We are starting a radio drive and steering kit for pin-and-beam toy building bricks: a drive motor, a steering servo, a power box with the receiver, a gamepad and a charging lead. It is for children and parents who want to motorise a car they have built. An online toy brand will sell 100,000 kits a year at a low price. Kits travel in thin cartons, so they must survive 1 m drops. Children will hold the wheels still, and a stall must not destroy a motor. Either fault comes back as a return.

**Fits**
- Grid 8 mm. Pin holes 4.9 mm with counterbores 6.2 × 0.8 mm. Cross axles 4.8 mm across with 1.8 mm arms. Studs 4.8 × 1.8 mm.
- Our lamps and extra motors run on 7.4 V, with two-pole plugs of 1.25 and 2.0 mm pitch.

**Size and mass**
- Drive motor within 4 × 3 × 7 grid modules, servo within 5 × 3 × 7, cable outlets aside.
- Power box on 3 × 8 studs, at most 35 mm high.
- Gamepad within 110 × 55 × 40 mm.
- Whole kit under 220 g with batteries.

**Performance**
- Drive: 3,100°/s unloaded, 0.065 N m for spurts and slopes, 0.17 N m peak.
- Steering: 90° each way at 360°/s, back to centre on release, 0.055 N m rated, 0.14 N m peak. Its gearing must bear 0.22 N m.
- Half an hour of play at 4 W. Recharge within two hours from a household 5 V USB-A charger.
- Control at 10 m, in sunshine too. The gamepad runs 20 hours between battery changes or charges.

**Safety and surroundings**
- Dry use, indoors and out.
- Leads withstand the 70 N toy pull test. Replaceable batteries sit behind a cover that needs a tool, and its fastener stays with it.

Processes and suppliers are open.

---

## What the grid and the child ask for

The grid sets the widths: 24 mm for three modules, 32 for four, 40 for five, and 56 mm of length. The hard load cases are a held wheel, a 70 N tug on a lead and a dropped parcel. The drive needs 517 rpm and 0.17 N m. The servo needs less speed, but must know where it stands.

## Energy on 3 × 8 studs

Half an hour at 4 W is 2 Wh. Six rechargeable AAA cells would give 7.2 V. Two abreast, they stack three high: 31.5 mm before floor, roof and board, which breaks the 35 mm limit. At about 12 g each they also take the kit past 220 g. A two-cell lithium pack of 7.4 V and 0.35 Ah holds 2.6 Wh in 17 × 46 × 10 mm and weighs 19 g.

It lies on foam tape in the box base, with the receiver board above it. The four outputs have sockets of four different pitches, so no plug fits the wrong one. Infrared would be cheaper than radio but fails in sunshine, so the link is 2.4 GHz.

## A drive in line with its axle

Both units use a flat-sided size 130 brushed motor, 15.1 mm over its flats. The drive version runs 11,000 rpm and stalls with 14.7 mN m at 2.3 A, so about 20:1 leaves some speed for gear friction.

A spur train puts the whole load on one tooth. The largest last gear that fits has a radius of about 10 mm, so 0.17 N m makes 17 N. It also needs shafts beside the motor's axis. Two planetary stages stay in line and share the load. At an orbit of 5.4 mm each of three planets carries 0.17 / (3 × 0.0054) = 10.5 N, or 5.2 N a mesh.

With a sun of 12 teeth, planets of 15 and a ring of 42, a stage gives 1 + 42/12 = 4.5, and two give 20.25. The length adds up to 7.6 for the rear lugs, 3.3 for floor and gap, 25 for the motor, 10.7 for gearing and 9 for the output's bearing: 55.6 mm.

The current limit of 1.9 A leaves 12 mN m at the motor. Times 20.25 that is 0.243 N m, and 0.17 N m with 30% lost, which is an assumption. The 2 mm planet pins then see 10.5 N about 1.4 mm from the end of their root fillet, or 19 MPa in acetal.

## Steering that knows its centre

A centring spring would take torque from the wheels at every turn. A rotary potentiometer under the output lets the controller drive home instead. In line, there is no length left for it, since the drive's stack already fills seven modules. So the servo's output sits two modules, 16 mm, beside its motor, with the sensor below it. The unit grows to 39.6 mm, inside five modules, and the rear lugs find room beside the motor.

The same planetary set drives a spur pair of 16 and 24 teeth, module 0.8, for 30.4:1 in all. The milder motor gives 7.3 mN m at its 1 A limit, or 0.22 N m without losses and about 0.14 with the same 30% lost and a tenth of the rest in the spur pair. On the 9.6 mm pitch radius 0.22 N m is 23 N. A tooth 4.8 mm wide then bears about 20 MPa with a form factor of 0.3. Ribs in the output gear meet a lug in the cap at ±95°, beyond the ±90° in use.

## Held wheels and pulled leads

Each bridge limits its current, and a resettable protector lies on each can: 0.65 A hold and 1.3 A trip for the drive, 0.4 and 0.8 A for the servo. Both trip below their bridge's limit, 1.9 A and 1 A. The drive's holds the 4 / 7.4 = 0.54 A of steady play at room temperature, but less on a warm can; it must be sized for that heat.

Each lead has a moulded relief whose flange is shut in between floor and motor. Pulled with 70 N, it presses on about 18.5 mm² of floor with 3.8 MPa. But the two 26 AWG cores of the drive's lead, 0.26 mm² of soft copper, break at about 57 N: it needs thicker cores or a tensile strand. Screws close all the cases, because a snap that opens in a drop is a return.

## Keys, and cells that last

Thumb sticks would steer by degrees but need gimbals and potentiometers. At this price four arrow keys on tact switches do the job, with steering to either lock. A rocking key adds two inputs for accessories, and a slider switches the pad off.

The transmitter draws 25 mA. A coin cell of 220 mAh would last 9 hours at best. Two AAA cells of about 1,000 mAh last 40. Their door has a waisted M2 screw that stays in it and runs into a brass insert, since a screw cutting its own thread in plastic would wear out with use.

## Materials and tools for 100,000 kits

At this volume every case part is injection moulded in ABS, with main walls of 1.25 to 1.8 mm and draft on the deep cores. Pin holes in the flanks need slides. The mould steel also has to reach the room behind each pin hole where a pin's lip springs out, so these rooms open to the flank, the front, the rear or the inside.

Ring gears, carriers and outputs are moulded acetal, and the planets nylon, so that they run on a different plastic. The first sun is turned and hobbed brass, pressed onto a knurl; plastic would creep loose there. A stamped stainless washer lies under the first planets. The cell contacts are stamped steel strip with nickel, the cell springs plated spring steel, the indicator lens polycarbonate.

Bought in are motors, sensor, protectors, leads, plugs, sockets, switches, pack, screws and the charging lead.

## Building and opening it

Both motor units are built front down. The output goes into the nose, then planets, sun carrier, planets, washer, ring and motor. The lead's free end runs through the floor as the body comes over, two long screws close the unit, and the crimps go into the plug last. In the servo, the output, pinion carrier, gear plate and sensor go in first.

The box's board hangs in the lid, and the pad's board traps its keys in the upper shell. Every case reopens with a screwdriver.

## Check against the brief

- **Drive motor size:** met, 31.2 × 23.6 × 55.6 mm.
- **Servo size:** met as drawn, but by only 0.1 mm in length: 39.6 × 23.6 × 55.9 mm, cable outlet aside. Moulding tolerance can exceed that, so the 0.3 mm swelling under the motor must shrink.
- **Power box:** met, 23.8 × 63.8 mm and 29.6 high over the button.
- **Gamepad:** met, 96.8 × 47.6 × 31.6 mm.
- **Mass:** estimated at 190 g; to be weighed.
- **Pin, axle and stud fits:** drawn to the given sizes; grip to be tested.
- **Accessory outputs:** one socket of each pitch at 7.4 V; their limits, 0.8 A for a motor and 0.3 A for lamps, must be compared with yours.
- **Drive speed:** 11,000 / 20.25 = 543 rpm before gear friction, against 517 needed; to be tested. The difference covers 14.7 × 26 / 543 = 0.7 mN m of friction at the motor. A winding for 10,500 rpm would give 519 rpm, and 0.05 mN m would use up its difference.
- **Drive torque:** 0.065 N m by calculation; to be tested. 0.17 N m has no margin over the assumed loss, so it isn't shown; if the gears lose more, the motor must be stronger. The lower figure takes 0.72 A, above the protector's 0.65 A hold, so it serves for minutes only.
- **Steering angle:** met, ±90°.
- **Steering speed:** enough at rated torque by calculation; to be tested. The motor could turn the output at 1,620°/s unloaded, and the controller holds it to 360. Near peak torque it is slower.
- **Steering torque and centring:** 0.055 N m by calculation; to be tested. The peak comes to 0.139 N m on assumed losses, so the spur ratio must rise; there is speed to spare.
- **Steering gearing at 0.22 N m:** met by calculation, with 20 MPa at the spur teeth and 16 MPa at the planet pins, against about 60 MPa at acetal's yield.
- **Play time:** met with a new pack, 2.6 / 4 = 0.65 h.
- **Recharge:** 0.35 Ah at 0.3 A is 1.2 h plus the taper; to be tested. It draws 0.6 A, more than a computer's 0.5 A port gives.
- **Gamepad battery life:** 40 h by calculation; to be tested.
- **Range, stall, 1 m drop and 70 N pull:** to be tested, the pull with a stronger drive lead.
- **Battery cover:** met for the AAA cells, by a cross-head screw whose 2 mm thread can't drop back through the door's 1.7 mm hole.
- **Dry use:** met; nothing is sealed.
- **Price:** not costed.

Three weak spots stay open. The servo cap has only 0.65 mm of wall between the output's bore and the slots for the pins' lips; if it cracks in a drop, the cap must be moulded in a tougher plastic, such as PC/ABS. The servo takes an axle at its front only. All four outputs at their limits would draw 4 A through a 3 A resettable fuse, so a fully stalled model may shut down: the controller must cap their sum, or you must agree to it.

design.py (build123d, millimetres) builds the pieces and their assembly, and ends with product, the parts list, where each made piece names the folder of its shop programs. Its other words: bodies: what moves as one, the first standing still; joins: how the copies of a body hold; joints: a tree, each at 0 in the pose drawn; holds_by: the pair that keeps a setting, or hand, or load; stops: copies that meet at the end of a range; couples: gears, screws, belts and cables; followers: pushed along until they touch; springs: their two ends; cables: drawn only; order: each copy with the way it comes from, and how far; show: about six seconds of the product at work; set: formed after fitting; yearly: how many are made in a year; spec: the ratings, loads, sizes and flows of such a product; turn: leaves its place by turning; drives: what moves each axis. Part 1 of 3:

FILE: design.py
"""Radio drive and steering kit for pin-and-beam building bricks: drive motor, steering servo, power box, gamepad and charging lead."""

import functools
import math

from build123d import *


# ---- Brick system: studs, pin holes and cross axles
PITCH = 8
PIN_HOLE_D, PIN_COLLAR_D, PIN_COLLAR_DEEP = 4.9, 6.2, 0.8
LUG_R = 3.8
HALF = PITCH + LUG_R
LIP_ROOM = 1  # the last of a blind pin hole's depth, in which the pin's lip springs out
STUD_D, STUD_H, TUBE_D = 4.8, 1.8, 6.56
AXLE_SPAN, AXLE_ARM, AXLE_DEEP = 4.85, 1.9, 8
GRIP_RIB_D, STUD_GRIP, AXLE_GRIP = 1, 4.75, 1.78  # round ribs, and what they leave for a stud and for an axle's arm

# ---- Mouldings and screws
DRAFT = 0.6
WALL = 1.4
RIB = 1.2
PLAY = 0.1  # a side, in running fits and registers
LEAD = 0.3  # lead-in chamfers
GATE_WELL, GATE_WELL_D = 0.6, 4.3  # keeps the mark of a gate under a running face
SCREW_D, HEAD_D, HEAD_H = 2, 3.8, 1.66  # pan-head tapping screws
PILOT_D, CLEAR_D, HEAD_ROOM_D, BOSS_D = 1.6, 2.4, 4.4, 4.2
SHORT_SCREW, DRIVE_SCREW, SERVO_SCREW = 6, 25, 45
BLADE_L = 30  # of the slides that form the lip rooms

# ---- Size 130 motor (FA-130 case), from its front face
CAN_D, CAN_FLATS, CAN_L = 20.1, 15.1, 25
CAN_BOSS_D, CAN_BOSS_FRONT, CAN_REAR_D, CAN_BOSS_REAR = 6.15, 1.7, 10, 2.3
CAN_PLAY = 0.05  # a side, between the ribs and cheeks that hold it
SHAFT_D, SHAFT_L = 2, 9
SHAFT_ROOM_D = 3  # in the floor, so that the shaft's rear end runs free
KNURL_D = 2.05  # over the crests of the straight knurl under the pinion, which is drawn smooth
ARMATURE_D, ARMATURE_L = 12.6, 12
TAB_X, TAB_Z, TAB_T, TAB_OUT = 3, -21, 0.3, 1.6
PART_Y, LEG_D = 8.4, 0.5  # capacitor and protector lie along the can's flat
CAPACITOR_Z, PROTECTOR_Z, PROTECTOR_H, PROTECTOR_LEGS = -17.5, -9, 7, 5
SLEEVE_L, SLEEVE_GRIP = 2.8, 0.04

# ---- Planetary gearing, from the motor's front face
MODULE, PRESSURE_ANGLE, ADDENDUM, BACKLASH = 0.4, 25, 0.9, 0.08
SUN_TEETH, PLANET_TEETH, RING_TEETH, PLANETS = 12, 15, 42, 3
STAGE = 1 + RING_TEETH / SUN_TEETH
ORBIT = MODULE * (SUN_TEETH + PLANET_TEETH) / 2
RING_D, RING_FLOOR, RING_TEETH_TOP, RING_H, RING_MOUTH_D = 20.1, 1.5, 9.3, 10.7, 17.95
RING_SEAT, CHEEK_T, KEY_W, KEY_H = 3, 1.5, 3, 1.2
WASHER_D, WASHER_BORE, WASHER_T = 15.6, 6.4, 0.3
PLANET_W, PLANET_PIN_D, PLANET_PIN_FILLET = 3, 2, 0.5  # the fillet at a pin's root lies in the planet's well
PLANET_Z = (1.9, 6.3)
CARRIER_D, CARRIER_T, CARRIER_Z = 15.4, 1.1, (5.05, 9.45)
SUN_W = 3.2
PINION_W, PINION_CHAMFER = 2.8, 0.2  # it is pressed on to a gauge, and ends 0.35 under the sun carrier

# ---- Both units, from the rear face
UNIT_L = 55.6
REAR_HOLE_Z, FRONT_HOLE_Z = LUG_R, UNIT_L - LUG_R
HOLE_FLOOR_Z = UNIT_L - PITCH
LUG_IN = 4  # inner end of a cross pin hole
CLIP_SLOT = 1  # room for a pin's lip
JOURNAL_D = 6.6
CAN_RIB_X, CAN_RIB_H, CAN_GAP = 5, 12, 1.9  # the gap is that between the floor and the can's end
LEAD_D, LEAD_Y, BEND_R, BEND_RISE = 2, 8.3, 6, 0.5  # the lead leaves through the floor
RELIEF_D, RELIEF_OUT, RELIEF_TOP = 3, 0.5, WALL + CAN_GAP
FLANGE_X, FLANGE_Y, FLANGE_R, FLANGE_CORNER = 3.6, 5.6, 10, 1.4  # of the relief, about the motor's axis

# ---- Drive motor
BULGE_R, FACET_Y, NECK_R = 15.6, 11.3, 11.6
DRIVE_FLOOR_Z, DRIVE_SEAM_Z, TONGUE_Z, SHOULDER_Z = 7.6, 32.4, 37, 38
SEAM_GROOVE, SEAM_GROOVE_Y = 0.4, 5
SHOULDER_X, SHOULDER_FOOT_Z = 10.4, 33.3
ARM_Z, QUADRANT_Z = 48.6, 54.9
CROSS_TUBE_R, ARM_R = 3.78, 3.88
PANEL_W, PANEL_H, PANEL_Z, PANEL_DEEP = 9.5, 10.7, 19.4, 0.25
DRIVE_FACE_Z = DRIVE_FLOOR_Z + RELIEF_TOP + CAN_L
CEILING_Z = DRIVE_FACE_Z + RING_H
DRIVE_SCREW_X, DRIVE_BOSS_Z = 12.2, 28

# ---- Servo
OUTPUT_X, SERVO_MOTOR_X = -PITCH, PITCH
STEP_Z, STEP_X = 33.4, -3.8
SERVO_LUG_Z = (REAR_HOLE_Z, REAR_HOLE_Z + 2 * PITCH)
SERVO_LUG_IN = LUG_IN + PIN_COLLAR_DEEP  # a pin's lip springs out behind the lug
SERVO_WALL, DECK_Z, CAP_CEILING_Z = 1.25, 34.5, 46.4
SIDE_TAB, END_TAB, CAP_TAB_Z = (8, 6.4), (4.4, 3.4), 44  # half widths at root and tip
CAP_CHAMFER, CAP_RIM = 0.9, 2.2
CREASE_X, HEAD_SEAM_ANGLE, MARK_Y, MARK_Z = 3.5, 126, 3.2, 38.5
SOCKET_D, ROW_HALF = 6.7, 4.2
SERVO_FACE_Z = RELIEF_TOP + CAN_L
PLATE_Z, PLATE_T, PLATE_INSET = SERVO_FACE_Z + RING_H, 1.4, SERVO_WALL + 0.2
SPUR_Z, SPUR_W, SPUR_MODULE, SPUR_SHIFT = 40.6, 4.8, 0.8, 0.4
CARRIER_TEETH, OUTPUT_TEETH = 16, 24  # 30.4 to 1 in all; a tooth's root bears 20 MPa at 0.22 N m
SPIGOT_D, LOWER_JOURNAL_D, OUTPUT_CORE_D, OUTPUT_ROOM_D = 8.4, 6, 2.6, 20.3
SERVO_SCREW_X, SERVO_SCREW_Y, SERVO_HEAD_Z = 0.5, 8.5, 1.9
THROW, STOP = 90, 95  # what the controller uses, and where the stops lie
STOP_LUG_ANGLE, STOP_RIB_ANGLE, GROOVE_R, GROOVE_DEEP = 40, 20, (4.3, 7), 3

# ---- Position sensor (11 mm rotary potentiometer, Murata SV01 case), about the output's axis
SENSOR_W, SENSOR_L, SENSOR_T, SENSOR_ROTOR_D = 11, 12, 2.1, 7
SENSOR_BORE, SENSOR_FLAT, STUB_Z = 4, 3.5, DECK_Z + 0.4
SENSOR_END_Y = SENSOR_L - SENSOR_W / 2
LUG_PITCH, SENSOR_LUG, SENSOR_LUG_Z = 2.5, (0.9, 2.5, 0.3), 0.7

# ---- Power box
BOX_W, BOX_L, BOX_H, BOX_SEAM_Z, BOX_WALL = 23.8, 63.8, 28.8, 19.2, 1.5
BOX_ROOF_Z = BOX_H - BOX_WALL
BOX_FLOOR_Z, BOX_STUDS, STUD_PLAY = 2, (3, 8), 0.2
BOX_SCREW_Y, BOX_RIB_Y = 28, (-20, 0, 20)
RECEIVER_W, RECEIVER_L, RECEIVER_T, RECEIVER_Z = 20, 60, 1.2, 20.4
RECEIVER_TOP = RECEIVER_Z + RECEIVER_T
RECEIVER_SCREWS = [(-7.2, -13), (7, 17.4)]
BOSS_WEB = 3.6  # joins the far one's boss to the back of the sockets' recess
# sockets: place; width, depth and height; poles, pitch, offset of the pin row and hole
DRIVE_PORT = ((0, 22.4), (7.4, 5.8, 7), (2, 2.5, 0.5, 1))  # JST XH
SERVO_PORT = ((4.8, 11.2), (7, 2.9, 4.25), (5, 1, 0.2, 0))  # JST SH, surface mounted
SMALL_PORT = ((-5.8, 11.2), (4.3, 3.2, 4.7), (2, 1.25, -0.45, 0.5))  # 1.25 mm wafer
WIDE_PORT = ((0, -22), (5.9, 4.5, 6), (2, 2, 0.55, 0.75))  # JST PH
PORTS = (DRIVE_PORT, SERVO_PORT, SMALL_PORT, WIDE_PORT)
WINDOW_GAP = 0.25
PORT_RECESS, PORT_RECESS_DEEP = (17.8, 5.6), 1.8
USB_Y, USB_SHELL, USB_RECESS, USB_RECESS_DEEP = 3.4, (7.5, 2.6, 5.9), (10, 5.4), 1  # USB micro-B
USB_LEGS = [(1.2, -2.8, 1.075), (1.2, 2.8, 1.075), (1.6, 0, -1.075)]  # slot length and place, Molex 105133
BOX_LAMP_X, PIP_Y = 7, -1
BUTTON_Y, BUTTON_D, BUTTON_PROUD = -6.6, 6.8, 0.8
PACK, TAPE_T = (17, 46, 10), 0.5
PACK_SOCKET_AT, PACK_POLES = (8, -11), 5  # two poles each for plus and minus, and the thermistor
SIDE_SOCKET, SIDE_SOCKET_PINS, PH_PITCH = (7.6, 4.8), 1.35, 2  # depth and height of JST PH side entry

# ---- Switches
TACT_W, TACT_BODY_H, TACT_H, PLUNGER_D, KEY_TRAVEL = 6, 3.5, 4.3, 3.4, 0.3
SLIDE_BODY, LEVER_W, LEVER_H, SLIDE_TRAVEL = (4.3, 8.6, 4.7), 2, 4, 2  # C&K OS102011MS2Q
SLIDE_HOLES = [(0.8, -2), (0.8, 0), (0.8, 2), (1.5, -4.1), (1.5, 4.1)]
KEY_GAP, KEY_FLOAT = 0.2, 0.3  # round a key, and over its flange when it rests on its switch

# ---- Gamepad
PAD_X, PAD_Y, PAD_CORNER_X, PAD_WALL = 48.4, 23.8, 39.4, 1.8
PAD_SEAM_Z, PAD_TOP_Z, PAD_ROOF_Z = 14, 26.2, 24.6
PAD_BEVEL_X, PAD_BEVEL_Z = 42.3, 22
PAD_CROWN_Y, PAD_CROWN_DROP = 10, 1.4
NOTCH_X, NOTCH_DEEP, NOTCH_STEP_Y, NOTCH_STEP_Z = 11.3, 1, -20.2, 24.8
CLUSTER_X, BASE_R, BASE_Z, BEZEL_R, BEZEL_BORE_R, BEZEL_Z = 24, 18, 27.2, 14.3, 12.7, 31
STUD_Y, STUD_PAD_W = 20, 15.8
ROLL_X, ROLL_Y, ROLL_Z, ROLL_R = 43.2, 19.8, 17.8, 3.7
DISC_Z, DISC_T, DISC_PEG_R = 30.6, 1.5, 14.4
KEY_SEAT_Z = DISC_Z - DISC_T - KEY_FLOAT
KEY_BASE, KEY_APEX, KEY_HALF, KEY_CORNER_R, KEY_TOP_Z, KEY_STEM_Y = 1.5, 11.1, 9.65, 1.2, 31.6, 5.3
ROCKER_Y, LOBE_X, LOBE_D, WAIST_W, ROCKER_TOP_Z, TRUNNION_D = -12.7, 4.9, 6.8, 3.3, 27.2, 1.6
TRUNNION_Z, TRUNNION_Y = PAD_ROOF_Z - KEY_FLOAT - TRUNNION_D / 2, 4.3
ROCKER_TILT = 3.5
ROCKER_FOOT, ROCKER_FOOT_GAP = (1.4, 3), 0.05
SLOT_Y, SLOT_W, SLOT_L, KNOB_L, KNOB_TOP_Z = 1.7, 7.2, 10, 7, 28.6
KNOB_Y = SLOT_Y - SLIDE_TRAVEL / 2
PAD_LAMP_Y, PAD_LAMP_D = 11.5, 1.5
LENS_Z, LENS_D = 19.6, 5
BELLY_INSET, BELLY_Z, KEEL_X, KEEL_Z = 7.4, 9.8, 32, 6.5
PAD_LIP_H = 1.2
SENDER_Z, SENDER_T, SENDER_X, SENDER_Y = 16.9, 1.6, 39, 19
SENDER_TOP = SENDER_Z + SENDER_T
SENDER_SCREWS = [(side * x, y) for x, y in ((11, 14), (36, -10.5)) for side in (-1, 1)]
SHELL_SCREWS = [(x, y) for x in (-28, 28) for y in (-18.4, 18.4)]
WELL_WEB = 5  # joins a screw well to the side wall
CELL_SOCKET_AT = (-33, -2)
KEY_TURNS = [(-CLUSTER_X, 0), (-CLUSTER_X, 180), (CLUSTER_X, 90), (CLUSTER_X, -90)]  # forward, back, left, right

# ---- Bay for two AAA cells (IEC LR03)
CELL_D, CELL_L, CELL_Y, CELL_Z = 10.3, 44.3, 5.9, 7
BAY_X, BAY_Y, BAY_TOP_Z = 24.6, 11.4, 12.5
BULGE_X, BULGE_Y = 27.4, 15.8
DOOR_T, DOOR_LEDGE, DOOR_TAB_X, DOOR_TAB_W, DOOR_TAB_L, DOOR_SCREW_Y, DOOR_BOSS_Z = 1.4, 1.1, 12, 5, 1.2, 16, 3
DOOR_HEAD_Z, DOOR_HOLE_D = DOOR_BOSS_Z - 1.2, 1.7  # the screw's thread is turned through this hole once, and can't drop back
DOOR_SCREW, DOOR_PITCH, DOOR_NECK_D, DOOR_NECK_L, INSERT_D, INSERT_L = 5, 0.4, 1.45, 1.8, 3, 3
BAY_ROOF_Z = BAY_TOP_Z + 1.3
GUARD_Y, GUARD_W, GUARD_PROUD, GUARD_Z = 2.8, 1.1, 0.5, 6  # shoulders beside each plus contact, between which only a cell's pip passes
SIGN_X, SIGN_L, SIGN_W, SIGN_DEEP = 17, 5, 1, 0.25  # polarity signs
STRIP_T, CONTACT_W, CONTACT_Z = 0.3, 9.6, (1.8, BAY_TOP_Z)
TAIL_W, TAIL_L, TAIL_R, TAIL_HOLE_D = 3.2, 3.7, 0.3, 1
TAIL_FOLD_Z = BAY_ROOF_Z - TAIL_R
TAIL_SLOT, TAIL_MOUTH, TAIL_WAIST_Z = STRIP_T + 2 * PLAY, 1, BAY_TOP_Z + 0.6  # a tail's slot at its waist and at both mouths
CELL_SPRING_WIRE, CELL_SPRING_D, CELL_SPRING_COILS, CELL_SPRING_FREE = 0.5, 5.5, 3, 7.5  # 4 to 6 N on cells of 43.5 to 44.5
CELL_SPRING_L = 2 * (BAY_X - STRIP_T) - CELL_L

# ---- Charging lead: USB-A and USB micro-B plugs
USB_A_SHELL, USB_A_GRIP = (12, 12, 4.5), (14.6, 14.6, 7)
MICRO_SHELL, MICRO_GRIP = (6.85, 5.4, 1.8), (10.2, 14, 6)
CORD_D = 2.8

# ---- Where the units lie
SERVO_LEAN = math.degrees(math.asin((BEND_R + LEAD_D / 2) / math.hypot(HALF + LEAD_Y + BEND_R, BEND_RISE)) - math.atan2(BEND_RISE, HALF + LEAD_Y + BEND_R))
DRIVE_AT = Pos(-47.8, 74, 0) * Rot(0, 0, 16)
SERVO_AT = Pos(-1.9, 83.6, HALF * math.sin(math.radians(SERVO_LEAN))) * Rot(0, 0, 16) * Rot(SERVO_LEAN, 0, 0)
BOX_AT = Pos(49.6, 65.1, 0) * Rot(0, 0, 10)
PAD_AT = Pos(0, 0, 0)
USB_A_AT = Pos(-85.3, -5.6, USB_A_GRIP[2] / 2) * Rot(0, 0, 184)
MICRO_AT = Pos(-91.2, 49.3, MICRO_GRIP[2] / 2) * Rot(0, 0, 11)
DRIVE_PLUG_AT = Pos(-65.6, 147.4, 2.8) * Rot(0, 0, 86)
SERVO_PLUG_AT = Pos(-32.8, 140.5, 2.7) * Rot(0, 0, 138) * Rot(-23, 0, 0)

ADD, CUT, KEEP = Mode.ADD, Mode.SUBTRACT, Mode.INTERSECT
SIDES = (-1, 1)


# ======== Outlines and features that many pieces share

def polar(r, angle):
    return r * math.cos(math.radians(angle)), r * math.sin(math.radians(angle))


def disc(d, x=0, y=0):
    with BuildSketch() as sketch:
        with Locations((x, y)):
            Circle(d / 2)
    return sketch.sketch


def rect(w, h, x=0, y=0, r=0):
    with BuildSketch() as sketch:
        with Locations((x, y)):
            RectangleRounded(w, h, r) if r else Rectangle(w, h)
    return sketch.sketch


def span(x0, x1, y0, y1):
    return rect(abs(x1 - x0), abs(y1 - y0), (x0 + x1) / 2, (y0 + y1) / 2)


def stadium(length, width, x=0, y=0, turn=0):
    with BuildSketch() as sketch:
        with Locations((x, y)):
            SlotOverall(length, width, rotation=turn)
    return sketch.sketch


def polygon(*points):
    clockwise = sum(a[0] * b[1] - a[1] * b[0] for a, b in zip(points, points[1:] + points[:1])) < 0
    with BuildSketch() as sketch:
        Polygon(*(points[::-1] if clockwise else points), align=None)
    return sketch.sketch


def sector(r0, r1, angle, turn):
    """Part of a ring, with its middle at that turn."""
    return (disc(2 * r1) - disc(2 * r0)) & polygon((0, 0), *[polar(2 * r1, turn + angle * k / 4) for k in range(-2, 3)])


def straight(sketch, z0, z1, mode=ADD):
    """Extrudes the sketch from z0 to z1."""
    return extrude(Pos(0, 0, z0) * sketch, abs(z1 - z0), dir=(0, 0, z1 - z0), mode=mode)


def drafted(sketch, z0, z1, mode=ADD, angle=DRAFT):
    """Extrudes the sketch from z0 to z1, with sides that lean in toward z1."""
    with BuildPart() as prism:
        extrude([f if f.normal_at().Z > 0 else -f for f in sketch.faces()], abs(z1 - z0), taper=angle)
        if z1 < z0:
            mirror(about=Plane.XY, mode=Mode.REPLACE)
    return add(prism.part.moved(Pos(0, 0, z0)), mode=mode)


def along_y(sketch, y0, y1, mode=ADD):
    """Extrudes a sketch drawn in x and z from y0 to y1."""
    return extrude(Plane.XZ.offset(-y0) * sketch, abs(y1 - y0), dir=(0, y1 - y0, 0), mode=mode)


def along_x(sketch, x0, x1, mode=ADD):
    """Extrudes a sketch drawn in y and z from x0 to x1."""
    return extrude(Plane.YZ.offset(x0) * sketch, abs(x1 - x0), dir=(x1 - x0, 0, 0), mode=mode)


def turned(profile, x=0, y=0, mode=ADD, place=Location()):
    """Revolves (radius, z) points about an upright axis; the ends close on the axis."""
    with BuildPart() as body:
        revolve(Plane.XZ * polygon((0, profile[0][1]), *profile, (0, profile[-1][1])), Axis.Z)
    return add(body.part.moved(place * Pos(x, y, 0)), mode=mode)


def taper(length):
    """What the draft takes off a side; short pins and holes go without."""
    return abs(length) * math.tan(math.radians(DRAFT)) * (abs(length) > 3.5)


def pin(d, z0, z1, x=0, y=0, lead=LEAD):
    """A pin, d at its root, with a chamfer at its end z1."""
    r = d / 2 - taper(z1 - z0)
    turned([(d / 2, z0), (r, z1 - math.copysign(lead, z1 - z0)), (r - lead, z1)], x, y)


def bearing(d, z0, z1, x=0, y=0):
    """A drafted bore for such a pin, with a chamfer at its mouth z0."""
    turned([(d / 2 + PLAY + LEAD, z0), (d / 2 + PLAY, z0 + math.copysign(LEAD, z1 - z0)), (d / 2 + PLAY - taper(z1 - z0), z1)], x, y, CUT)


def bore(d, z0, z1, x=0, y=0, lead=LEAD):
    """A plain hole with a chamfer at its mouth z0."""
    turned([(d / 2 + lead, z0), (d / 2, z0 + math.copysign(lead, z1 - z0)), (d / 2, z1)], x, y, CUT)


def pilot(z0, z1, x, y=0):
    """The drafted hole in which a tapping screw cuts its thread, with its mouth at z0."""
    mouth = PILOT_D / 2 + 0.03
    turned([(mouth + LEAD, z0), (mouth, z0 + LEAD), (mouth - taper(z1 - z0), z1)], x, y, CUT)


def pin_hole(place, deep):
    """A brick pin hole with its counterbore, sunk along -z of the place."""
    mouth = PIN_HOLE_D / 2 + 0.02
    turned([(PIN_COLLAR_D / 2 + 0.02, 0), (PIN_COLLAR_D / 2, -PIN_COLLAR_DEEP), (mouth, -PIN_COLLAR_DEEP), (mouth - taper(deep - PIN_COLLAR_DEEP), -deep)], mode=CUT, place=place)


def cross_hole(x, side, z, deep=HALF - LUG_IN):
    pin_hole(Pos(x, side * HALF, z) * Rot(-90 * side, 0, 0), deep)


def lug_gap(x0, x1, top, half=LUG_IN):
    """Drafts the inner faces of the lugs on both flanks."""
    along_x(polygon((-half - taper(top), 0), (half + taper(top), 0), (half, top), (-half, top)), x0, x1, CUT)


def lip_room(x, side, z):
    """The inner counterbore of a lug, open toward the rear."""
    r, y = PIN_COLLAR_D / 2, LUG_IN + PIN_COLLAR_DEEP
    with BuildPart() as room:
        along_y(disc(2 * r, x, z) + polygon((x - r, z), (x + r, z), (x + r + 0.06, z - LUG_R), (x - r - 0.06, z - LUG_R)), side * (LUG_IN - 1), side * (y + 1))
        along_x(polygon((0, z - LUG_R), (side * (y + taper(2 * LUG_R)), z - LUG_R), (side * y, z + LUG_R), (0, z + LUG_R)), x - 5, x + 5, KEEP)
    add(room.part, mode=CUT)


def lip_blade(turn, tip):
    """The slit from the flank to the foot of an axial pin hole, which a pin's lip springs out into; it runs along that radius, in to tip."""
    grow = 2 * taper(BLADE_L)
    with BuildPart() as blade:
        drafted(rect(LIP_ROOM + grow, PIN_COLLAR_D + grow), tip + BLADE_L, tip)
    return Pos(0, 0, HOLE_FLOOR_Z + LIP_ROOM / 2) * Rot(0, 0, turn) * Rot(0, 90, 0) * blade.part


def axial_holes(places, slits):
    """Pin holes in the front face, and the slits at their feet."""
    for x, y in places:
        pin_hole(Pos(x, y, UNIT_L), PITCH - LIP_ROOM / 2)
    for slit in slits:
        add(lip_blade(*slit), mode=CUT)


def axle_socket(top):
    """The cross hole for a brick axle; four ribs grip two of the axle's arms."""
    floor, r = top - AXLE_DEEP, GRIP_RIB_D / 2
    straight((rect(6, AXLE_ARM) + rect(AXLE_ARM, 6)) & disc(AXLE_SPAN), top, floor, CUT)
    turned([(AXLE_SPAN / 2 - 0.2, top), (1.2, top - 0.6)], mode=CUT)
    for x in SIDES:
        for y in SIDES:
            turned([(r, floor), (r, top - 2), (r - 0.15, top - 1)], x * (AXLE_ARM / 2 + 0.7), y * (AXLE_GRIP / 2 + r))


@functools.cache
def gear_outline(teeth, addendum=ADDENDUM, dedendum=1.25, backlash=BACKLASH, module=MODULE, shift=0):
    """Involute teeth, the first on +x."""
    r, alpha = module * teeth / 2, math.radians(PRESSURE_ANGLE)
    base, tip, root = r * math.cos(alpha), r + (addendum + shift) * module, r - (dedendum - shift) * module
    involute = lambda a: math.tan(a) - a
    thick = module * (math.pi / 2 + 2 * shift * math.tan(alpha)) - backlash / 2
    half = lambda q: math.degrees(thick / (2 * r) + involute(alpha) - involute(math.acos(min(base / q, 1))))
    foot = max(base, root)
    flank = (foot, (foot + tip) / 2, tip)
    edges = []
    for k in range(teeth):
        a, b = 360 * k / teeth, 360 * (k + 1) / teeth
        edges += [Edge.make_three_point_arc(*[polar(q, a + side * half(q)) for q in flank]) for side in SIDES]
        edges += [Edge.make_line(polar(tip, a - half(tip)), polar(tip, a + half(tip))), Edge.make_line(polar(root, a + half(root)), polar(root, b - half(root)))]
        if root < base:
            edges += [Edge.make_line(polar(root, a + side * half(root)), polar(base, a + side * half(base))) for side in SIDES]
    face = Face(Wire(edges))
    return Sketch([face if face.normal_at().Z > 0 else -face])


def spur_outline(teeth, shift):
    return gear_outline(teeth, backlash=2 * BACKLASH, module=SPUR_MODULE, shift=shift)


def tooth_lead(tip_d, z, side):
    """Chamfers the teeth's tips at the end face z, which looks up or down, so that they find their mates."""
    r = tip_d / 2
    revolve(Plane.XZ * polygon((r - LEAD, z), (r + PLAY, z), (r + PLAY, z - side * (LEAD + PLAY))), Axis.Z, mode=CUT)


PLANET_PLACES = [polar(ORBIT, 360 * k / PLANETS) for k in range(PLANETS)]


def carrier_plate():
    """The disc on z = 0 with a flat for its gate, and the planets' pins under it."""
    straight(disc(CARRIER_D) & span(GATE_WELL - CARRIER_D / 2, CARRIER_D, -CARRIER_D, CARRIER_D), 0, CARRIER_T)
    for x, y in PLANET_PLACES:
        pin(PLANET_PIN_D, 0, -PLANET_W, x, y)
    fillet(edges().filter_by(GeomType.CIRCLE).group_by(Axis.Z)[-2].group_by(SortBy.RADIUS)[0], PLANET_PIN_FILLET)


def ring_keys(x, z):
    """Two lugs under a face at z that hold the ring gear against turning."""
    for side in SIDES:
        straight(span(x - KEY_W / 2 + PLAY, x + KEY_W / 2 - PLAY, side * (RING_MOUTH_D / 2 - 0.4), side * (HALF - WALL - PLAY)), z, z - KEY_H + PLAY)


def motor_seat(x, floor):
    """Ribs on the can's flats, pads under its end, a pocket for its rear boss, and the holes for the shaft's end and the lead."""
    flat, top, pocket_r = CAN_FLATS / 2 + CAN_PLAY, floor + CAN_RIB_H, CAN_REAR_D / 2 + 0.2
    with BuildPart() as ribs:
        for side in SIDES:
            for offset in (-CAN_RIB_X, CAN_RIB_X):
                reach = HALF - WALL / 2 if x + offset < PITCH else math.sqrt((HALF - WALL / 2) ** 2 - (abs(offset) + WALL / 2) ** 2)
                drafted(span(x + offset - WALL / 2, x + offset + WALL / 2, side * flat, side * reach), floor, top)
        along_x(polygon((-flat, top - 2), (flat, top - 2), (flat + 0.7, top), (-flat - 0.7, top)), x - CAN_D, x + CAN_D, CUT)
    add(ribs.part)
    for turn in (0, 180, 270):
        straight(Pos(x, 0) * Rot(0, 0, turn) * span(pocket_r + 0.4, pocket_r + 2.4, -RIB / 2, RIB / 2), floor, floor + CAN_GAP - PLAY)
    straight(disc(2 * pocket_r, x), floor, floor + CAN_GAP - CAN_BOSS_REAR - CAN_PLAY, CUT)
    straight(disc(SHAFT_ROOM_D, x), floor, floor - 2 * WALL, CUT)
    bore(RELIEF_D + PLAY, floor, floor - WALL, x, LEAD_Y, 0.2)


# ======== Gearing of both units

def make_ring_gear():
    flat, tips = CAN_FLATS / 2 + CAN_PLAY, MODULE * (RING_TEETH / 2 - 0.8)
    with BuildPart() as part:
        drafted(disc(RING_D), 0, RING_H, angle=0.9)
        for side in SIDES:  # cheeks on the can's flats
            along_x(polygon(*[(side * y, z) for y, z in ((flat, 0), (flat + CHEEK_T, 0), (flat + CHEEK_T, -RING_SEAT), (flat + LEAD, -RING_SEAT), (flat, LEAD - RING_SEAT))]), -4, 4)
        straight(gear_outline(RING_TEETH, 1.15, 0.8, -BACKLASH), RING_FLOOR, RING_H, CUT)
        drafted(disc(RING_MOUTH_D), RING_H, RING_TEETH_TOP, CUT, 2)
        turned([(tips + LEAD, RING_TEETH_TOP), (tips - PLAY, RING_TEETH_TOP - LEAD - PLAY)], mode=CUT)
        drafted(rect(KEY_W + 0.04, RING_D + 1), RING_H, RING_H - KEY_H, CUT, 1)
        bore(CAN_BOSS_D + 2 * CAN_PLAY, 0, RING_FLOOR)
    return part.part


def make_thrust_washer():
    with BuildPart() as part:
        straight(disc(WASHER_D) - disc(WASHER_BORE), 0, WASHER_T)
    return part.part


def make_pinion():
    with BuildPart() as part:
        straight(gear_outline(SUN_TEETH, 1), 0, PINION_W)
        tooth_lead(MODULE * (SUN_TEETH + 2), PINION_W, 1)
        bore(SHAFT_D, 0, PINION_W, lead=PINION_CHAMFER)
    return part.part


def make_planet():
    with BuildPart() as part:
        straight(gear_outline(PLANET_TEETH), 0, PLANET_W)
        tooth_lead(MODULE * (PLANET_TEETH + 2 * ADDENDUM), 0, -1)
        straight(disc(GATE_WELL_D), PLANET_W - GATE_WELL, PLANET_W, CUT)
        bore(PLANET_PIN_D + 2 * PLAY, PLANET_W - GATE_WELL, 0)
    return part.part


def make_sun_carrier():
    with BuildPart() as part:
        carrier_plate()
        straight(gear_outline(SUN_TEETH), CARRIER_T, CARRIER_T + SUN_W)
        tooth_lead(MODULE * (SUN_TEETH + 2 * ADDENDUM), CARRIER_T + SUN_W, 1)
        bore(SHAFT_D + 2 * PLAY, 0, CARRIER_T + SUN_W)
    return part.part


# ======== Drive motor

def make_motor_body():
    floor = DRIVE_FLOOR_Z + WALL
    with BuildPart() as part:
        drafted(disc(2 * BULGE_R), DRIVE_SEAM_Z, DRIVE_FLOOR_Z)
        straight(rect(40, 2 * FACET_Y), DRIVE_FLOOR_Z, DRIVE_SEAM_Z, KEEP)
        straight(rect(2 * PITCH, 2 * HALF), DRIVE_FLOOR_Z, DRIVE_SEAM_Z)
        for side in SIDES:
            drafted(span(-PITCH, PITCH, side * (HALF - WALL), side * HALF), DRIVE_SEAM_Z, TONGUE_Z, angle=1)
            along_x(polygon((side * HALF, 0), (side * HALF, DRIVE_FLOOR_Z), (side * (HALF - WALL - 0.35), DRIVE_FLOOR_Z), (side * (HALF - WALL - 0.2), 0)), -PITCH, PITCH)
            for x in SIDES:  # rear lugs
                web = polygon((x * (PITCH - LUG_R + 0.02), REAR_HOLE_Z - 0.3), (x * (PITCH + 3), REAR_HOLE_Z), (x * (PITCH + 3), DRIVE_FLOOR_Z), (x * (PITCH - LUG_R - 0.3), DRIVE_FLOOR_Z))
                along_y(disc(2 * LUG_R, x * PITCH, REAR_HOLE_Z) + web, side * LUG_IN, side * HALF)
        lug_gap(-20, 20, DRIVE_FLOOR_Z)
        drafted(disc(2 * (BULGE_R - WALL)) & rect(40, 2 * (HALF - WALL)), DRIVE_SEAM_Z, floor, CUT)
        for side in SIDES:
            for x in (-PITCH, PITCH):
                cross_hole(x, side, REAR_HOLE_Z)
                lip_room(x, side, REAR_HOLE_Z)
            along_y(rect(PANEL_W, PANEL_H, 0, PANEL_Z), side * (HALF - PANEL_DEEP), side * HALF, CUT)
            along_y(span(-4.2, 4.2, 0, DRIVE_FLOOR_Z - 0.5), side * (HALF - PANEL_DEEP), side * HALF, CUT)
            for y in SIDES:  # screw channel, which also centres the can
                drafted(span(side * (CAN_D / 2 + CAN_PLAY), side * (BULGE_R - WALL + 0.3), y * CLEAR_D / 2, y * (CLEAR_D / 2 + 1.35)), floor, DRIVE_BOSS_Z - PLAY)
            straight(disc(CLEAR_D - PLAY, side * DRIVE_SCREW_X), DRIVE_FLOOR_Z, floor, CUT)
            straight(span(-20, 20, side * SEAM_GROOVE_Y, side * HALF) - disc(2 * (BULGE_R - SEAM_GROOVE)), DRIVE_SEAM_Z - SEAM_GROOVE, DRIVE_SEAM_Z, CUT)  # opens the seam on the bulges
        motor_seat(0, floor)
    return part.part


def shoulders(inset, top):
    """The roof over the bulges, seen from the flank."""
    half = [(BULGE_R + 1 - 1.5 * inset, SHOULDER_FOOT_Z - 0.85), (SHOULDER_X - inset / 3, top - 0.6), (PITCH, top)]
    return polygon((BULGE_R + 1, DRIVE_SEAM_Z - 5), *half, *[(-x, z) for x, z in half[::-1]], (-BULGE_R - 1, DRIVE_SEAM_Z - 5))


NOSE_HOLES = [polar(PITCH, 90 * k) for k in range(4)]
NOSE_SLITS = [(90 * k, PITCH - PIN_COLLAR_D / 2) for k in range(4)]


def make_motor_nose():
    room_d, mouth_r = RING_D + 0.3, BULGE_R - WALL
    with BuildPart() as room:
        drafted(disc(2 * mouth_r) & rect(40, 2 * (HALF - WALL - 0.1)), DRIVE_SEAM_Z, SHOULDER_Z)
        along_y(shoulders(1.1, SHOULDER_Z - 1.3), -20, 20, KEEP)
        drafted(disc(room_d), DRIVE_SEAM_Z, CEILING_Z)
        for side in SIDES:
            drafted(disc(BOSS_D - 0.15, side * DRIVE_SCREW_X) + rect(2.4, 3.4, side * (DRIVE_SCREW_X + 1.4)), SHOULDER_Z, DRIVE_SEAM_Z - 0.2, CUT)
    with BuildPart() as part:
        drafted(disc(2 * BULGE_R), DRIVE_SEAM_Z, SHOULDER_Z)
        straight(rect(40, 2 * FACET_Y), DRIVE_SEAM_Z, SHOULDER_Z, KEEP)
        straight(rect(2 * PITCH, 2 * HALF), TONGUE_Z, SHOULDER_Z)
        along_y(shoulders(0, SHOULDER_Z), -20, 20, KEEP)
        turned([(NECK_R, SHOULDER_Z - 2), (NECK_R - 0.13, ARM_Z - 0.3), (NECK_R - 0.3, ARM_Z - 0.1), (NECK_R - 0.37, QUADRANT_Z)])
        for turn in (0, 90):  # the cross of pin holes
            drafted(stadium(2 * (PITCH + ARM_R), 2 * ARM_R, turn=turn), ARM_Z, UNIT_L)
        for side in SIDES:
            for x in (-PITCH, PITCH):
                along_y(disc(2 * CROSS_TUBE_R, x, FRONT_HOLE_Z), side * (LUG_R + CLIP_SLOT / 2), side * HALF)
        add(room.part, mode=CUT)
        for side in SIDES:
            straight(span(-PITCH - PLAY, PITCH + PLAY, side * (HALF - WALL - 0.6), side * 20) + span(-5, 5, side * PITCH, side * 20), DRIVE_SEAM_Z, TONGUE_Z + PLAY, CUT)
            drafted(disc(BOSS_D - 0.3, side * DRIVE_SCREW_X), DRIVE_SEAM_Z, DRIVE_BOSS_Z)
            pilot(DRIVE_BOSS_Z, DRIVE_FLOOR_Z + DRIVE_SCREW + 0.8, side * DRIVE_SCREW_X)
            for x in SIDES:
                cross_hole(x * PITCH, side, FRONT_HOLE_Z, deep=HALF - LUG_R - CLIP_SLOT / 2)
                drafted(span(x * (PITCH - PIN_COLLAR_D / 2), x * 13, side * (ARM_R + 0.02), side * (LUG_R + CLIP_SLOT + 0.1)), UNIT_L, ARM_Z, CUT)
        axial_holes(NOSE_HOLES, NOSE_SLITS)
        bearing(JOURNAL_D, CEILING_Z, UNIT_L)
        ring_keys(0, CEILING_Z)
    return part.part


def make_drive_output():
    top = UNIT_L - DRIVE_FACE_Z - CARRIER_Z[1]
    with BuildPart() as part:
        carrier_plate()
        pin(JOURNAL_D, CARRIER_T, top, lead=0.15)
        axle_socket(top)
    return part.part


# ======== Servo

def oval(inset=0):
    return stadium(2 * (PITCH + HALF - inset), 2 * (HALF - inset))


def cap_tabs(mode, gap=0):
    """The four tabs by which the cap reaches down into the body's wall."""
    tab = lambda root, tip: polygon((-root - gap, HOLE_FLOOR_Z), (root + gap, HOLE_FLOOR_Z), (tip + gap, CAP_TAB_Z - gap), (-tip - gap, CAP_TAB_Z - gap))
    for side in SIDES:
        along_y(tab(*SIDE_TAB), side * (HALF - WALL - 1), side * (HALF + 1), mode)
        along_x(tab(*END_TAB), side * (PITCH + HALF - WALL - 2), side * (PITCH + HALF + 1), mode)


def crease(place):
    """The section of a shallow V groove in a wall that faces +x of the place."""
    return place * polygon((0.1, -0.84), (0.1, 0.84), (-0.25, 0))


def make_servo_body():
    inner_x, seat_z = STEP_X + SERVO_WALL + PLAY, RELIEF_TOP - PLAY
    with BuildPart() as tail:
        straight(oval(), 0, STEP_Z)
        along_y(polygon((STEP_X, STEP_Z), (STEP_X + taper(STEP_Z), 0), (-30, 0), (-30, STEP_Z)), -20, 20, CUT)
    with BuildPart() as room:
        drafted(oval(SERVO_WALL), HOLE_FLOOR_Z, WALL, angle=0.55)
        along_y(polygon((inner_x, DECK_Z), (inner_x + taper(DECK_Z), 0), (-30, 0), (-30, DECK_Z)), -20, 20, CUT)
    with BuildPart() as part:
        for z in SERVO_LUG_Z:
            along_y(disc(2 * LUG_R, OUTPUT_X, z) + span(OUTPUT_X, STEP_X + 1, z - LUG_R, z + LUG_R), -HALF, HALF)
        lug_gap(-20, 0, SERVO_LUG_Z[1] + LUG_R, SERVO_LUG_IN)
        straight(oval(), STEP_Z, HOLE_FLOOR_Z)
        add(tail.part)
        add(room.part, mode=CUT)
        cap_tabs(CUT, PLAY)
        for side in SIDES:
            for z in SERVO_LUG_Z:
                cross_hole(OUTPUT_X, side, z)
                along_y(span(OUTPUT_X + 1.2, STEP_X - 0.3, z - 2.7, z + 2.7), side * (HALF - PIN_COLLAR_DEEP), side * HALF, CUT)
            straight(crease(Pos(CREASE_X, side * HALF) * Rot(0, 0, side * 90)), 0, CAP_TAB_Z - 3, CUT)
            straight(crease(Pos(OUTPUT_X, 0) * Rot(0, 0, side * HEAD_SEAM_ANGLE) * Pos(HALF, 0)), STEP_Z, HOLE_FLOOR_Z, CUT)
            straight(span(-30, OUTPUT_X - HALF + 1, side * MARK_Y, side * 8), MARK_Z - 1, MARK_Z + 1, CUT)
            # screw seats
            straight(disc(HEAD_ROOM_D + 2, SERVO_SCREW_X, side * SERVO_SCREW_Y) & oval(0.5), WALL, seat_z)
            straight(disc(HEAD_ROOM_D - 0.2, SERVO_SCREW_X, side * SERVO_SCREW_Y), 0, SERVO_HEAD_Z, CUT)
            straight(disc(CLEAR_D, SERVO_SCREW_X, side * SERVO_SCREW_Y), 0, seat_z, CUT)
        turned([(CAN_REAR_D / 2 + WALL, 0), (CAN_REAR_D / 2 + 1, -0.3)], SERVO_MOTOR_X)  # keeps up the floor's thickness under the pocket
        motor_seat(SERVO_MOTOR_X, WALL)
    return part.part


CAP_HOLES = [(k * PITCH, 0) for k in (-2, 0, 1, 2)] + [(0, side * PITCH) for side in SIDES]
CAP_SLITS = [(turn, 0) for turn in (90, 270)] + [(turn, 2 * PITCH - PIN_COLLAR_D / 2) for turn in (0, 180)]  # the hole over the motor has its lip room in the spigot
CAP_CROSS_DEEP = {1: PITCH, -1: HALF - 2}  # a pin goes in by one module; beside the output the holes run through the thin wall


def make_servo_cap():
    thrust, foot, on_plate = SPUR_Z + SPUR_W + 0.15, PLATE_Z + 0.2, PLATE_Z + PLATE_T + 0.05
    with BuildPart() as bosses:  # they reach into the gear plate's notches, and their ribs hold it down
        for side in SIDES:
            pin(BOSS_D, CAP_CEILING_Z, foot, SERVO_SCREW_X, side * SERVO_SCREW_Y)
            drafted(span(SERVO_SCREW_X, SERVO_SCREW_X + BOSS_D, side * (SERVO_SCREW_Y + 0.5), side * HALF), CAP_CEILING_Z, on_plate)
        drafted(oval(PLATE_INSET - 0.05), CAP_CEILING_Z, PLATE_Z, KEEP)
        turned([(OUTPUT_ROOM_D / 2, CAP_CEILING_Z), (OUTPUT_ROOM_D / 2 + taper(CAP_CEILING_Z - PLATE_Z), PLATE_Z)], OUTPUT_X, mode=CUT)
    with BuildPart() as part:
        with BuildPart(mode=Mode.PRIVATE) as skirt:
            cap_tabs(ADD)
            straight(oval() - oval(WALL + PLAY), CAP_TAB_Z, HOLE_FLOOR_Z, KEEP)
        straight(oval(), HOLE_FLOOR_Z, UNIT_L)
        chamfer(part.edges().group_by(Axis.Z)[-1], CAP_CHAMFER)
        add(skirt.part)
        straight(oval(SERVO_WALL + PLAY), HOLE_FLOOR_Z, CAP_CEILING_Z)
        add(bosses.part)
        for x, y in CAP_HOLES:
            straight(disc(2 * LUG_R - 0.04, x, y), FRONT_HOLE_Z, UNIT_L)
        for side in SIDES:
            for x in SIDES:  # pockets that the cross tubes run through
                drafted(oval(CAP_RIM) & span(x * LUG_R, x * 30, side * ROW_HALF, side * 20), UNIT_L, FRONT_HOLE_Z + 1, CUT)
                drafted(oval(CAP_RIM + 0.1) & span(x * (PITCH + CROSS_TUBE_R + 0.05), x * 30, side * (ROW_HALF + 0.1), side * 20), FRONT_HOLE_Z + 1, HOLE_FLOOR_Z, CUT)
                along_y(disc(2 * CROSS_TUBE_R, x * PITCH, FRONT_HOLE_Z), side * (LUG_IN + PIN_COLLAR_DEEP), side * HALF)
                cross_hole(x * PITCH, side, FRONT_HOLE_Z, CAP_CROSS_DEEP[x])
                drafted(span(x * (PITCH - CROSS_TUBE_R - 0.1), x * (PITCH + CROSS_TUBE_R + 0.6), side * LUG_IN, side * (LUG_IN + CLIP_SLOT)), UNIT_L, HOLE_FLOOR_Z + 1, CUT)  # a brick pin's lip springs out here
            pilot(foot, HOLE_FLOOR_Z, SERVO_SCREW_X, side * SERVO_SCREW_Y)
        axial_holes(CAP_HOLES, CAP_SLITS)
        # thrust faces, the output's bearing and stop lug, the spigot that the pinion carrier runs on, and a post on the gear plate
        straight(disc(SOCKET_D + 2.6, OUTPUT_X) + disc(SPIGOT_D + 2.6, SERVO_MOTOR_X), CAP_CEILING_Z, thrust)
        straight(Pos(OUTPUT_X, 0) * sector(GROOVE_R[0] + 0.25, GROOVE_R[1] - 0.25, STOP_LUG_ANGLE, 180), CAP_CEILING_Z, CAP_CEILING_Z - GROOVE_DEEP)
        bearing(SOCKET_D, thrust, UNIT_L, OUTPUT_X)
        pin(SPIGOT_D, thrust, foot, SERVO_MOTOR_X)
        drafted(disc(PIN_COLLAR_D + 0.1, SERVO_MOTOR_X), foot, HOLE_FLOOR_Z + LIP_ROOM, CUT)
        drafted(rect(RIB, 3, SERVO_MOTOR_X + CARRIER_D / 2 + 1), CAP_CEILING_Z, on_plate)
    return part.part


SENSOR_TOP = DECK_Z + SENSOR_T


def make_gear_plate():
    collar, boss, deck = SPUR_Z - PLAY - PLATE_Z, SENSOR_TOP + 0.2 - PLATE_Z, DECK_Z + 0.05 - PLATE_Z
    side_x = SENSOR_W / 2 + 0.02
    with BuildPart() as part:
        straight(oval(PLATE_INSET), 0, PLATE_T)
        pin(RING_MOUTH_D - 2 * PLAY, 0, PLAY - KEY_H, SERVO_MOTOR_X)
        ring_keys(SERVO_MOTOR_X, 0)
        straight(oval(PLATE_INSET), -KEY_H, PLATE_T, KEEP)
        straight(disc(CARRIER_D + 0.4, SERVO_MOTOR_X), -KEY_H, PLATE_T, CUT)
        straight(rect(2 * GATE_WELL, 2 * HALF, OUTPUT_X - HALF + PLATE_INSET), 0, PLATE_T, CUT)  # flat for the gate
        straight(disc(LOWER_JOURNAL_D + 2.6, OUTPUT_X), boss, collar)
        bearing(LOWER_JOURNAL_D, collar, boss, OUTPUT_X)
        for side in SIDES:
            straight(stadium(3 * BOSS_D, BOSS_D + 2 * PLAY, SERVO_SCREW_X, side * (SERVO_SCREW_Y + BOSS_D - PLAY), 90), 0, PLATE_T, CUT)
        # walls that keep the sensor from turning, and stand on the body's deck
        for wall in (span(-side_x - RIB, -side_x, -4, SENSOR_END_Y), span(side_x, side_x + RIB, 4.3, SERVO_SCREW_Y - BOSS_D / 2), span(-3, 3, -side_x - 0.2 - RIB, -side_x - 0.2)):
            drafted(Pos(OUTPUT_X, 0) * wall, 0, deck)
    return part.part


def make_pinion_carrier():
    top = SPUR_Z + SPUR_W - SERVO_FACE_Z - CARRIER_Z[1]
    with BuildPart() as part:
        carrier_plate()
        straight(Rot(0, 0, 180 / CARRIER_TEETH) * spur_outline(CARRIER_TEETH, SPUR_SHIFT), CARRIER_T, top)
        tooth_lead(SPUR_MODULE * (CARRIER_TEETH + 2 * (ADDENDUM + SPUR_SHIFT)), top, 1)
        bearing(SPIGOT_D, top, CARRIER_T)
    return part.part


def d_section(play=0):
    """The sensor's D-shaped bore."""
    return disc(SENSOR_BORE - play) - span(-SENSOR_BORE, SENSOR_BORE, SENSOR_FLAT - SENSOR_BORE / 2 - play / 2, SENSOR_BORE)


def make_servo_output():
    top, shoulder, sweep = SPUR_Z + SPUR_W, SENSOR_TOP + 0.3, 2 * STOP + STOP_LUG_ANGLE
    with BuildPart() as stub:  # drives the sensor
        straight(d_section(0.05), STUB_Z, shoulder)
        chamfer(stub.edges().group_by(Axis.Z)[0], LEAD)
    with BuildPart() as part:
        straight(spur_outline(OUTPUT_TEETH, -SPUR_SHIFT), SPUR_Z, top)
        for angle, turn in ((sweep, 180), (360 - sweep - 2 * STOP_RIB_ANGLE, 0)):  # the ribs between these grooves are the stops
            drafted(sector(*GROOVE_R, angle, turn), top, top - GROOVE_DEEP, CUT)
        pin(SOCKET_D, top, UNIT_L, lead=0.15)
        pin(LOWER_JOURNAL_D, SPUR_Z, shoulder)
        add(stub.part)
        axle_socket(UNIT_L)
        drafted(disc(OUTPUT_CORE_D), UNIT_L - AXLE_DEEP, shoulder + WALL, CUT)
    return part.part


def make_sensor():
    with BuildPart() as part:
        straight(span(-SENSOR_W / 2, SENSOR_W / 2, -SENSOR_W / 2, SENSOR_END_Y), 0, SENSOR_T)
        fillet(part.edges().filter_by(Axis.Z).group_by(Axis.Y)[0], 2)
        straight(disc(SENSOR_ROTOR_D + PLAY), 0, SENSOR_T, CUT)
        straight(disc(SENSOR_ROTOR_D + 1.1), 0.55, SENSOR_T - 0.55, CUT)
        for k in (-1, 0, 1):
            straight(rect(*SENSOR_LUG[:2], k * LUG_PITCH, SENSOR_END_Y + SENSOR_LUG[1] / 2), SENSOR_LUG_Z, SENSOR_LUG_Z + SENSOR_LUG[2])
    return part.part


def make_sensor_rotor():
    with BuildPart() as part:
        straight(disc(SENSOR_ROTOR_D), PLAY, SENSOR_T)
        straight(disc(SENSOR_ROTOR_D + 1), 0.6, SENSOR_T - 0.6)
        straight(d_section(), 0, SENSOR_T, CUT)
    return part.part


# ======== Bought parts of both units

def make_motor_can():
    with BuildPart() as part:
        straight(disc(CAN_D) & rect(30, CAN_FLATS), -CAN_L, 0)
        straight(disc(CAN_BOSS_D), 0, CAN_BOSS_FRONT)
        straight(disc(CAN_REAR_D), -CAN_L - CAN_BOSS_REAR, -CAN_L)
        straight(disc(ARMATURE_D + 0.8), -CAN_L + 2, -1, CUT)
        straight(disc(SHAFT_D + 0.04), -CAN_L - CAN_BOSS_REAR, CAN_BOSS_FRONT, CUT)
        for side in SIDES:
            straight(rect(TAB_T, TAB_OUT, side * TAB_X, CAN_FLATS / 2 + TAB_OUT / 2), TAB_Z - 1, TAB_Z + 1)
    return part.part


def make_motor_rotor():
    with BuildPart() as part:
        straight(disc(SHAFT_D), -CAN_L - CAN_BOSS_REAR, SHAFT_L)  # its rear end stands on the anvil when the pinion is pressed on
        chamfer(part.edges().group_by(Axis.Z)[-1], 0.2)
        straight(disc(KNURL_D), PLANET_Z[0], PLANET_Z[0] + PINION_W)
        straight(disc(ARMATURE_D), -4 - ARMATURE_L, -4)
        straight(disc(4), -CAN_L + 2.1, -1.1)
    return part.part

def make_capacitor():
    x = TAB_X - TAB_T / 2 - LEG_D / 2
    with BuildPart() as part:
        along_y(disc(4, 0, CAPACITOR_Z), PART_Y - 0.7, PART_Y + 0.6)
        for side in SIDES:
            along_y(polygon((side * 1.2, CAPACITOR_Z - 0.4), (side * 1.2, CAPACITOR_Z - 1.1), (side * (x - LEG_D / 2), TAB_Z + 1.4), (side * (x - LEG_D / 2), TAB_Z - 0.5), (side * (x + LEG_D / 2), TAB_Z - 0.5), (side * (x + LEG_D / 2), TAB_Z + 1.7)), PART_Y - LEG_D / 2, PART_Y + LEG_D / 2)
    return part.part


PROTECTOR_X = -TAB_X - TAB_T / 2 - LEG_D / 2
SPLICE_X, SPLICE_Y, SPLICE_Z = PROTECTOR_X + PROTECTOR_LEGS, PART_Y + 0.6, PROTECTOR_Z - PROTECTOR_H / 2


def make_protector():
    with BuildPart() as part:
        along_y(rect(PROTECTOR_LEGS + 1.2, PROTECTOR_H, PROTECTOR_X + PROTECTOR_LEGS / 2, PROTECTOR_Z, 1), PART_Y - 0.8, PART_Y + 0.9)
        straight(rect(LEG_D, LEG_D, PROTECTOR_X, PART_Y), TAB_Z - 0.5, PROTECTOR_Z)
        straight(rect(LEG_D, LEG_D, SPLICE_X, PART_Y), SPLICE_Z - 2, PROTECTOR_Z)
    return part.part


def make_splice_sleeve():
    """Shrunk over the protector's free leg and the core that is soldered to it."""
    with BuildPart() as part:
        straight(stadium(2, 1.4, SPLICE_X, PART_Y + 0.35, 90), SPLICE_Z, SPLICE_Z - SLEEVE_L)
        straight(rect(LEG_D - SLEEVE_GRIP, LEG_D - SLEEVE_GRIP, SPLICE_X, PART_Y) + disc(0.85, SPLICE_X, SPLICE_Y), SPLICE_Z, SPLICE_Z - SLEEVE_L, CUT)
    return part.part


def make_cable_relief():
    half = [(FLANGE_X - FLANGE_CORNER, FLANGE_Y), (FLANGE_X, FLANGE_Y + FLANGE_CORNER), (FLANGE_X, FLANGE_R)]
    with BuildPart() as part:
        straight(Pos(0, -LEAD_Y) * (polygon(*half, *[(-x, y) for x, y in half[::-1]]) & disc(2 * FLANGE_R)), WALL, RELIEF_TOP)
        pin(RELIEF_D, WALL, -RELIEF_OUT, lead=0.2)
        turned([(LEAD_D / 2 + 0.15, -RELIEF_OUT), (LEAD_D / 2, BEND_RISE), (LEAD_D / 2, RELIEF_TOP)], mode=CUT)
    return part.part


def screw_head():
    turned([(HEAD_D / 2, 0), (HEAD_D / 2, 0.96), (1.3, HEAD_H)])
    straight(rect(2, 0.5) + rect(0.5, 2), 0.8, HEAD_H, CUT)


def make_screw(length):
    with BuildPart() as part:
        turned([(0.2, -length), (SCREW_D / 2, 1.6 - length), (SCREW_D / 2, 0)])
        screw_head()
    return part.part


def make_plug(width, length, thick, poles, pitch, row):
    """A crimp housing; its wires enter at y = 0 and it points along +y."""
    with BuildPart() as part:
        along_y(rect(width - 1.3, thick - 1.2), 0, length)
        along_y(rect(width, thick), 0, 1.2)
        along_y(rect(1.4, 0.6, 0, thick / 2 - 0.3), 0, length - 1.5)  # key
        for x in pole_places(poles, pitch):
            along_y(rect(0.7, 0.7, x, -row), length - 4.5, length, CUT)
    return part.part


def pole_places(poles, pitch=PH_PITCH):
    return [(k - (poles - 1) / 2) * pitch for k in range(poles)]


# ======== Power box

def make_box_base():
    floor = BOX_FLOOR_Z + WALL
    with BuildPart() as part:
        drafted(rect(BOX_W, BOX_L, r=0.4), BOX_SEAM_Z, 0, angle=0.55)
        drafted(rect(BOX_W - 2 * BOX_WALL, BOX_L - 2 * BOX_WALL, r=0.6), BOX_SEAM_Z, floor, CUT)
        # the underside takes 3 x 8 studs, which ribs and tubes press by 0.025
        columns, rows = (pole_places(count, PITCH) for count in BOX_STUDS)
        reach = (STUD_GRIP + GRIP_RIB_D) / 2
        straight(rect(2 * (columns[-1] + STUD_PLAY) + STUD_D, 2 * (rows[-1] + STUD_PLAY) + STUD_D), 0, BOX_FLOOR_Z, CUT)
        for side in SIDES:
            for x, y in [(side * (columns[-1] + reach), y) for y in rows] + [(x, side * (rows[-1] + reach)) for x in columns]:
                pin(GRIP_RIB_D, BOX_FLOOR_Z, 0, x, y)
            for y in pole_places(BOX_STUDS[1] - 3, PITCH):
                pin(TUBE_D, BOX_FLOOR_Z, 0, side * PITCH / 2, y)
                straight(disc(STUD_D - 0.2, side * PITCH / 2, y), 0, BOX_FLOOR_Z, CUT)
        for side in SIDES:  # screw wells and board ribs
            y = side * BOX_SCREW_Y
            drafted(disc(HEAD_ROOM_D + 2.9, 0, y), floor, BOX_SEAM_Z)
            drafted(disc(HEAD_ROOM_D + 0.3, 0, y), BOX_FLOOR_Z, BOX_SEAM_Z - WALL, CUT)
            straight(disc(CLEAR_D, 0, y), BOX_SEAM_Z - WALL, BOX_SEAM_Z, CUT)
            for y in BOX_RIB_Y:
                drafted(span(side * (PACK[0] / 2 + 0.3), side * (BOX_W / 2 - 1), y - 0.65, y + 0.65), floor, BOX_SEAM_Z)
                straight(span(side * (PACK[0] / 2 + 0.7), side * (BOX_W / 2 - BOX_WALL - PLAY), y - 0.48, y + 0.48), BOX_SEAM_Z, RECEIVER_Z - PLAY)
            for x in SIDES:
                drafted(span(x * 6.4, x * 7.7, side * (BOX_L / 2 - 3.2), side * (BOX_L / 2 - 1)), floor, BOX_SEAM_Z)
                straight(span(x * 6.57, x * 7.53, side * (BOX_L / 2 - 3), side * (BOX_L / 2 - BOX_WALL - PLAY)), BOX_SEAM_Z, RECEIVER_Z - PLAY)
    return part.part


def make_box_lid():
    recess_y, recess_back = SMALL_PORT[0][1], BOX_H - PORT_RECESS_DEEP - 1.2
    boss_x, boss_y = RECEIVER_SCREWS[1]
    with BuildPart() as part:
        drafted(rect(BOX_W, BOX_L, r=0.4), BOX_SEAM_Z, BOX_H, angle=0.55)
        drafted(rect(BOX_W - 2 * BOX_WALL, BOX_L - 2 * BOX_WALL, r=0.6), BOX_SEAM_Z, BOX_ROOF_Z, CUT)
        straight(rect(BOX_W - 2, PORT_RECESS[1] + 2.4, 0, recess_y), BOX_ROOF_Z, recess_back)
        straight(span(boss_x - BOSS_WEB / 2, boss_x + BOSS_WEB / 2, recess_y, boss_y), BOX_ROOF_Z, recess_back)
        straight(stadium(USB_RECESS[0] + 2.2, USB_RECESS[1] + 2.4, 0, USB_Y), BOX_ROOF_Z, BOX_H - USB_RECESS_DEEP - 1.2)
        drafted(rect(*PORT_RECESS, 0, recess_y), BOX_H, BOX_H - PORT_RECESS_DEEP, CUT, 3)
        drafted(stadium(*USB_RECESS, 0, USB_Y), BOX_H, BOX_H - USB_RECESS_DEEP, CUT, 10)
        for (x, y), (w, d, _), _ in PORTS:
            straight(rect(w + 2 * WINDOW_GAP, d + 2 * WINDOW_GAP, x, y), RECEIVER_TOP, BOX_H, CUT)
        straight(rect(USB_SHELL[0] + 2 * WINDOW_GAP, USB_SHELL[1] + 2 * WINDOW_GAP, 0, USB_Y, 0.9), RECEIVER_TOP, BOX_H, CUT)
        for side in SIDES:
            straight(stadium(1.8, 1.2, side * BOX_LAMP_X, USB_Y, 90), RECEIVER_TOP, BOX_H, CUT)
        turned([(0.6, BOX_H), (0.3, BOX_H - 0.25)], 0, PIP_Y, CUT)
        bore(BUTTON_D + 2 * KEY_GAP, BOX_ROOF_Z, BOX_H, 0, BUTTON_Y)
        for side in SIDES:
            drafted(disc(BOSS_D, 0, side * BOX_SCREW_Y) + span(-1.5, 1.5, side * BOX_SCREW_Y, side * (BOX_L / 2 - 1)), BOX_ROOF_Z, BOX_SEAM_Z)
            pilot(BOX_SEAM_Z, BOX_SEAM_Z + SHORT_SCREW, 0, side * BOX_SCREW_Y)
        for x, y in RECEIVER_SCREWS:
            drafted(disc(BOSS_D, x, y), BOX_ROOF_Z, RECEIVER_TOP)
            pilot(RECEIVER_TOP, BOX_ROOF_Z, x, y)
    return part.part


def make_power_button():
    foot, seat = RECEIVER_TOP + TACT_H, BOX_ROOF_Z - KEY_FLOAT
    with BuildPart() as part:
        straight(disc(BUTTON_D), seat, BOX_H + BUTTON_PROUD)
        fillet(part.edges().group_by(Axis.Z)[-1], 0.4)
        straight(disc(BUTTON_D + 2), seat - 1, seat)
        straight(disc(BUTTON_D - 2.2), foot, BOX_H - 0.4, CUT)
        straight(disc(2.2), foot, BOX_H)
    return part.part


def port_pins(port):
    (x, y), _, (poles, pitch, row, _) = port
    return [(x + along, y + row) for along in pole_places(poles, pitch)]


PACK_PINS = [(PACK_SOCKET_AT[0], PACK_SOCKET_AT[1] + along) for along in pole_places(PACK_POLES)]
CELL_PINS = [(CELL_SOCKET_AT[0] + along, CELL_SOCKET_AT[1]) for along in pole_places(2)]
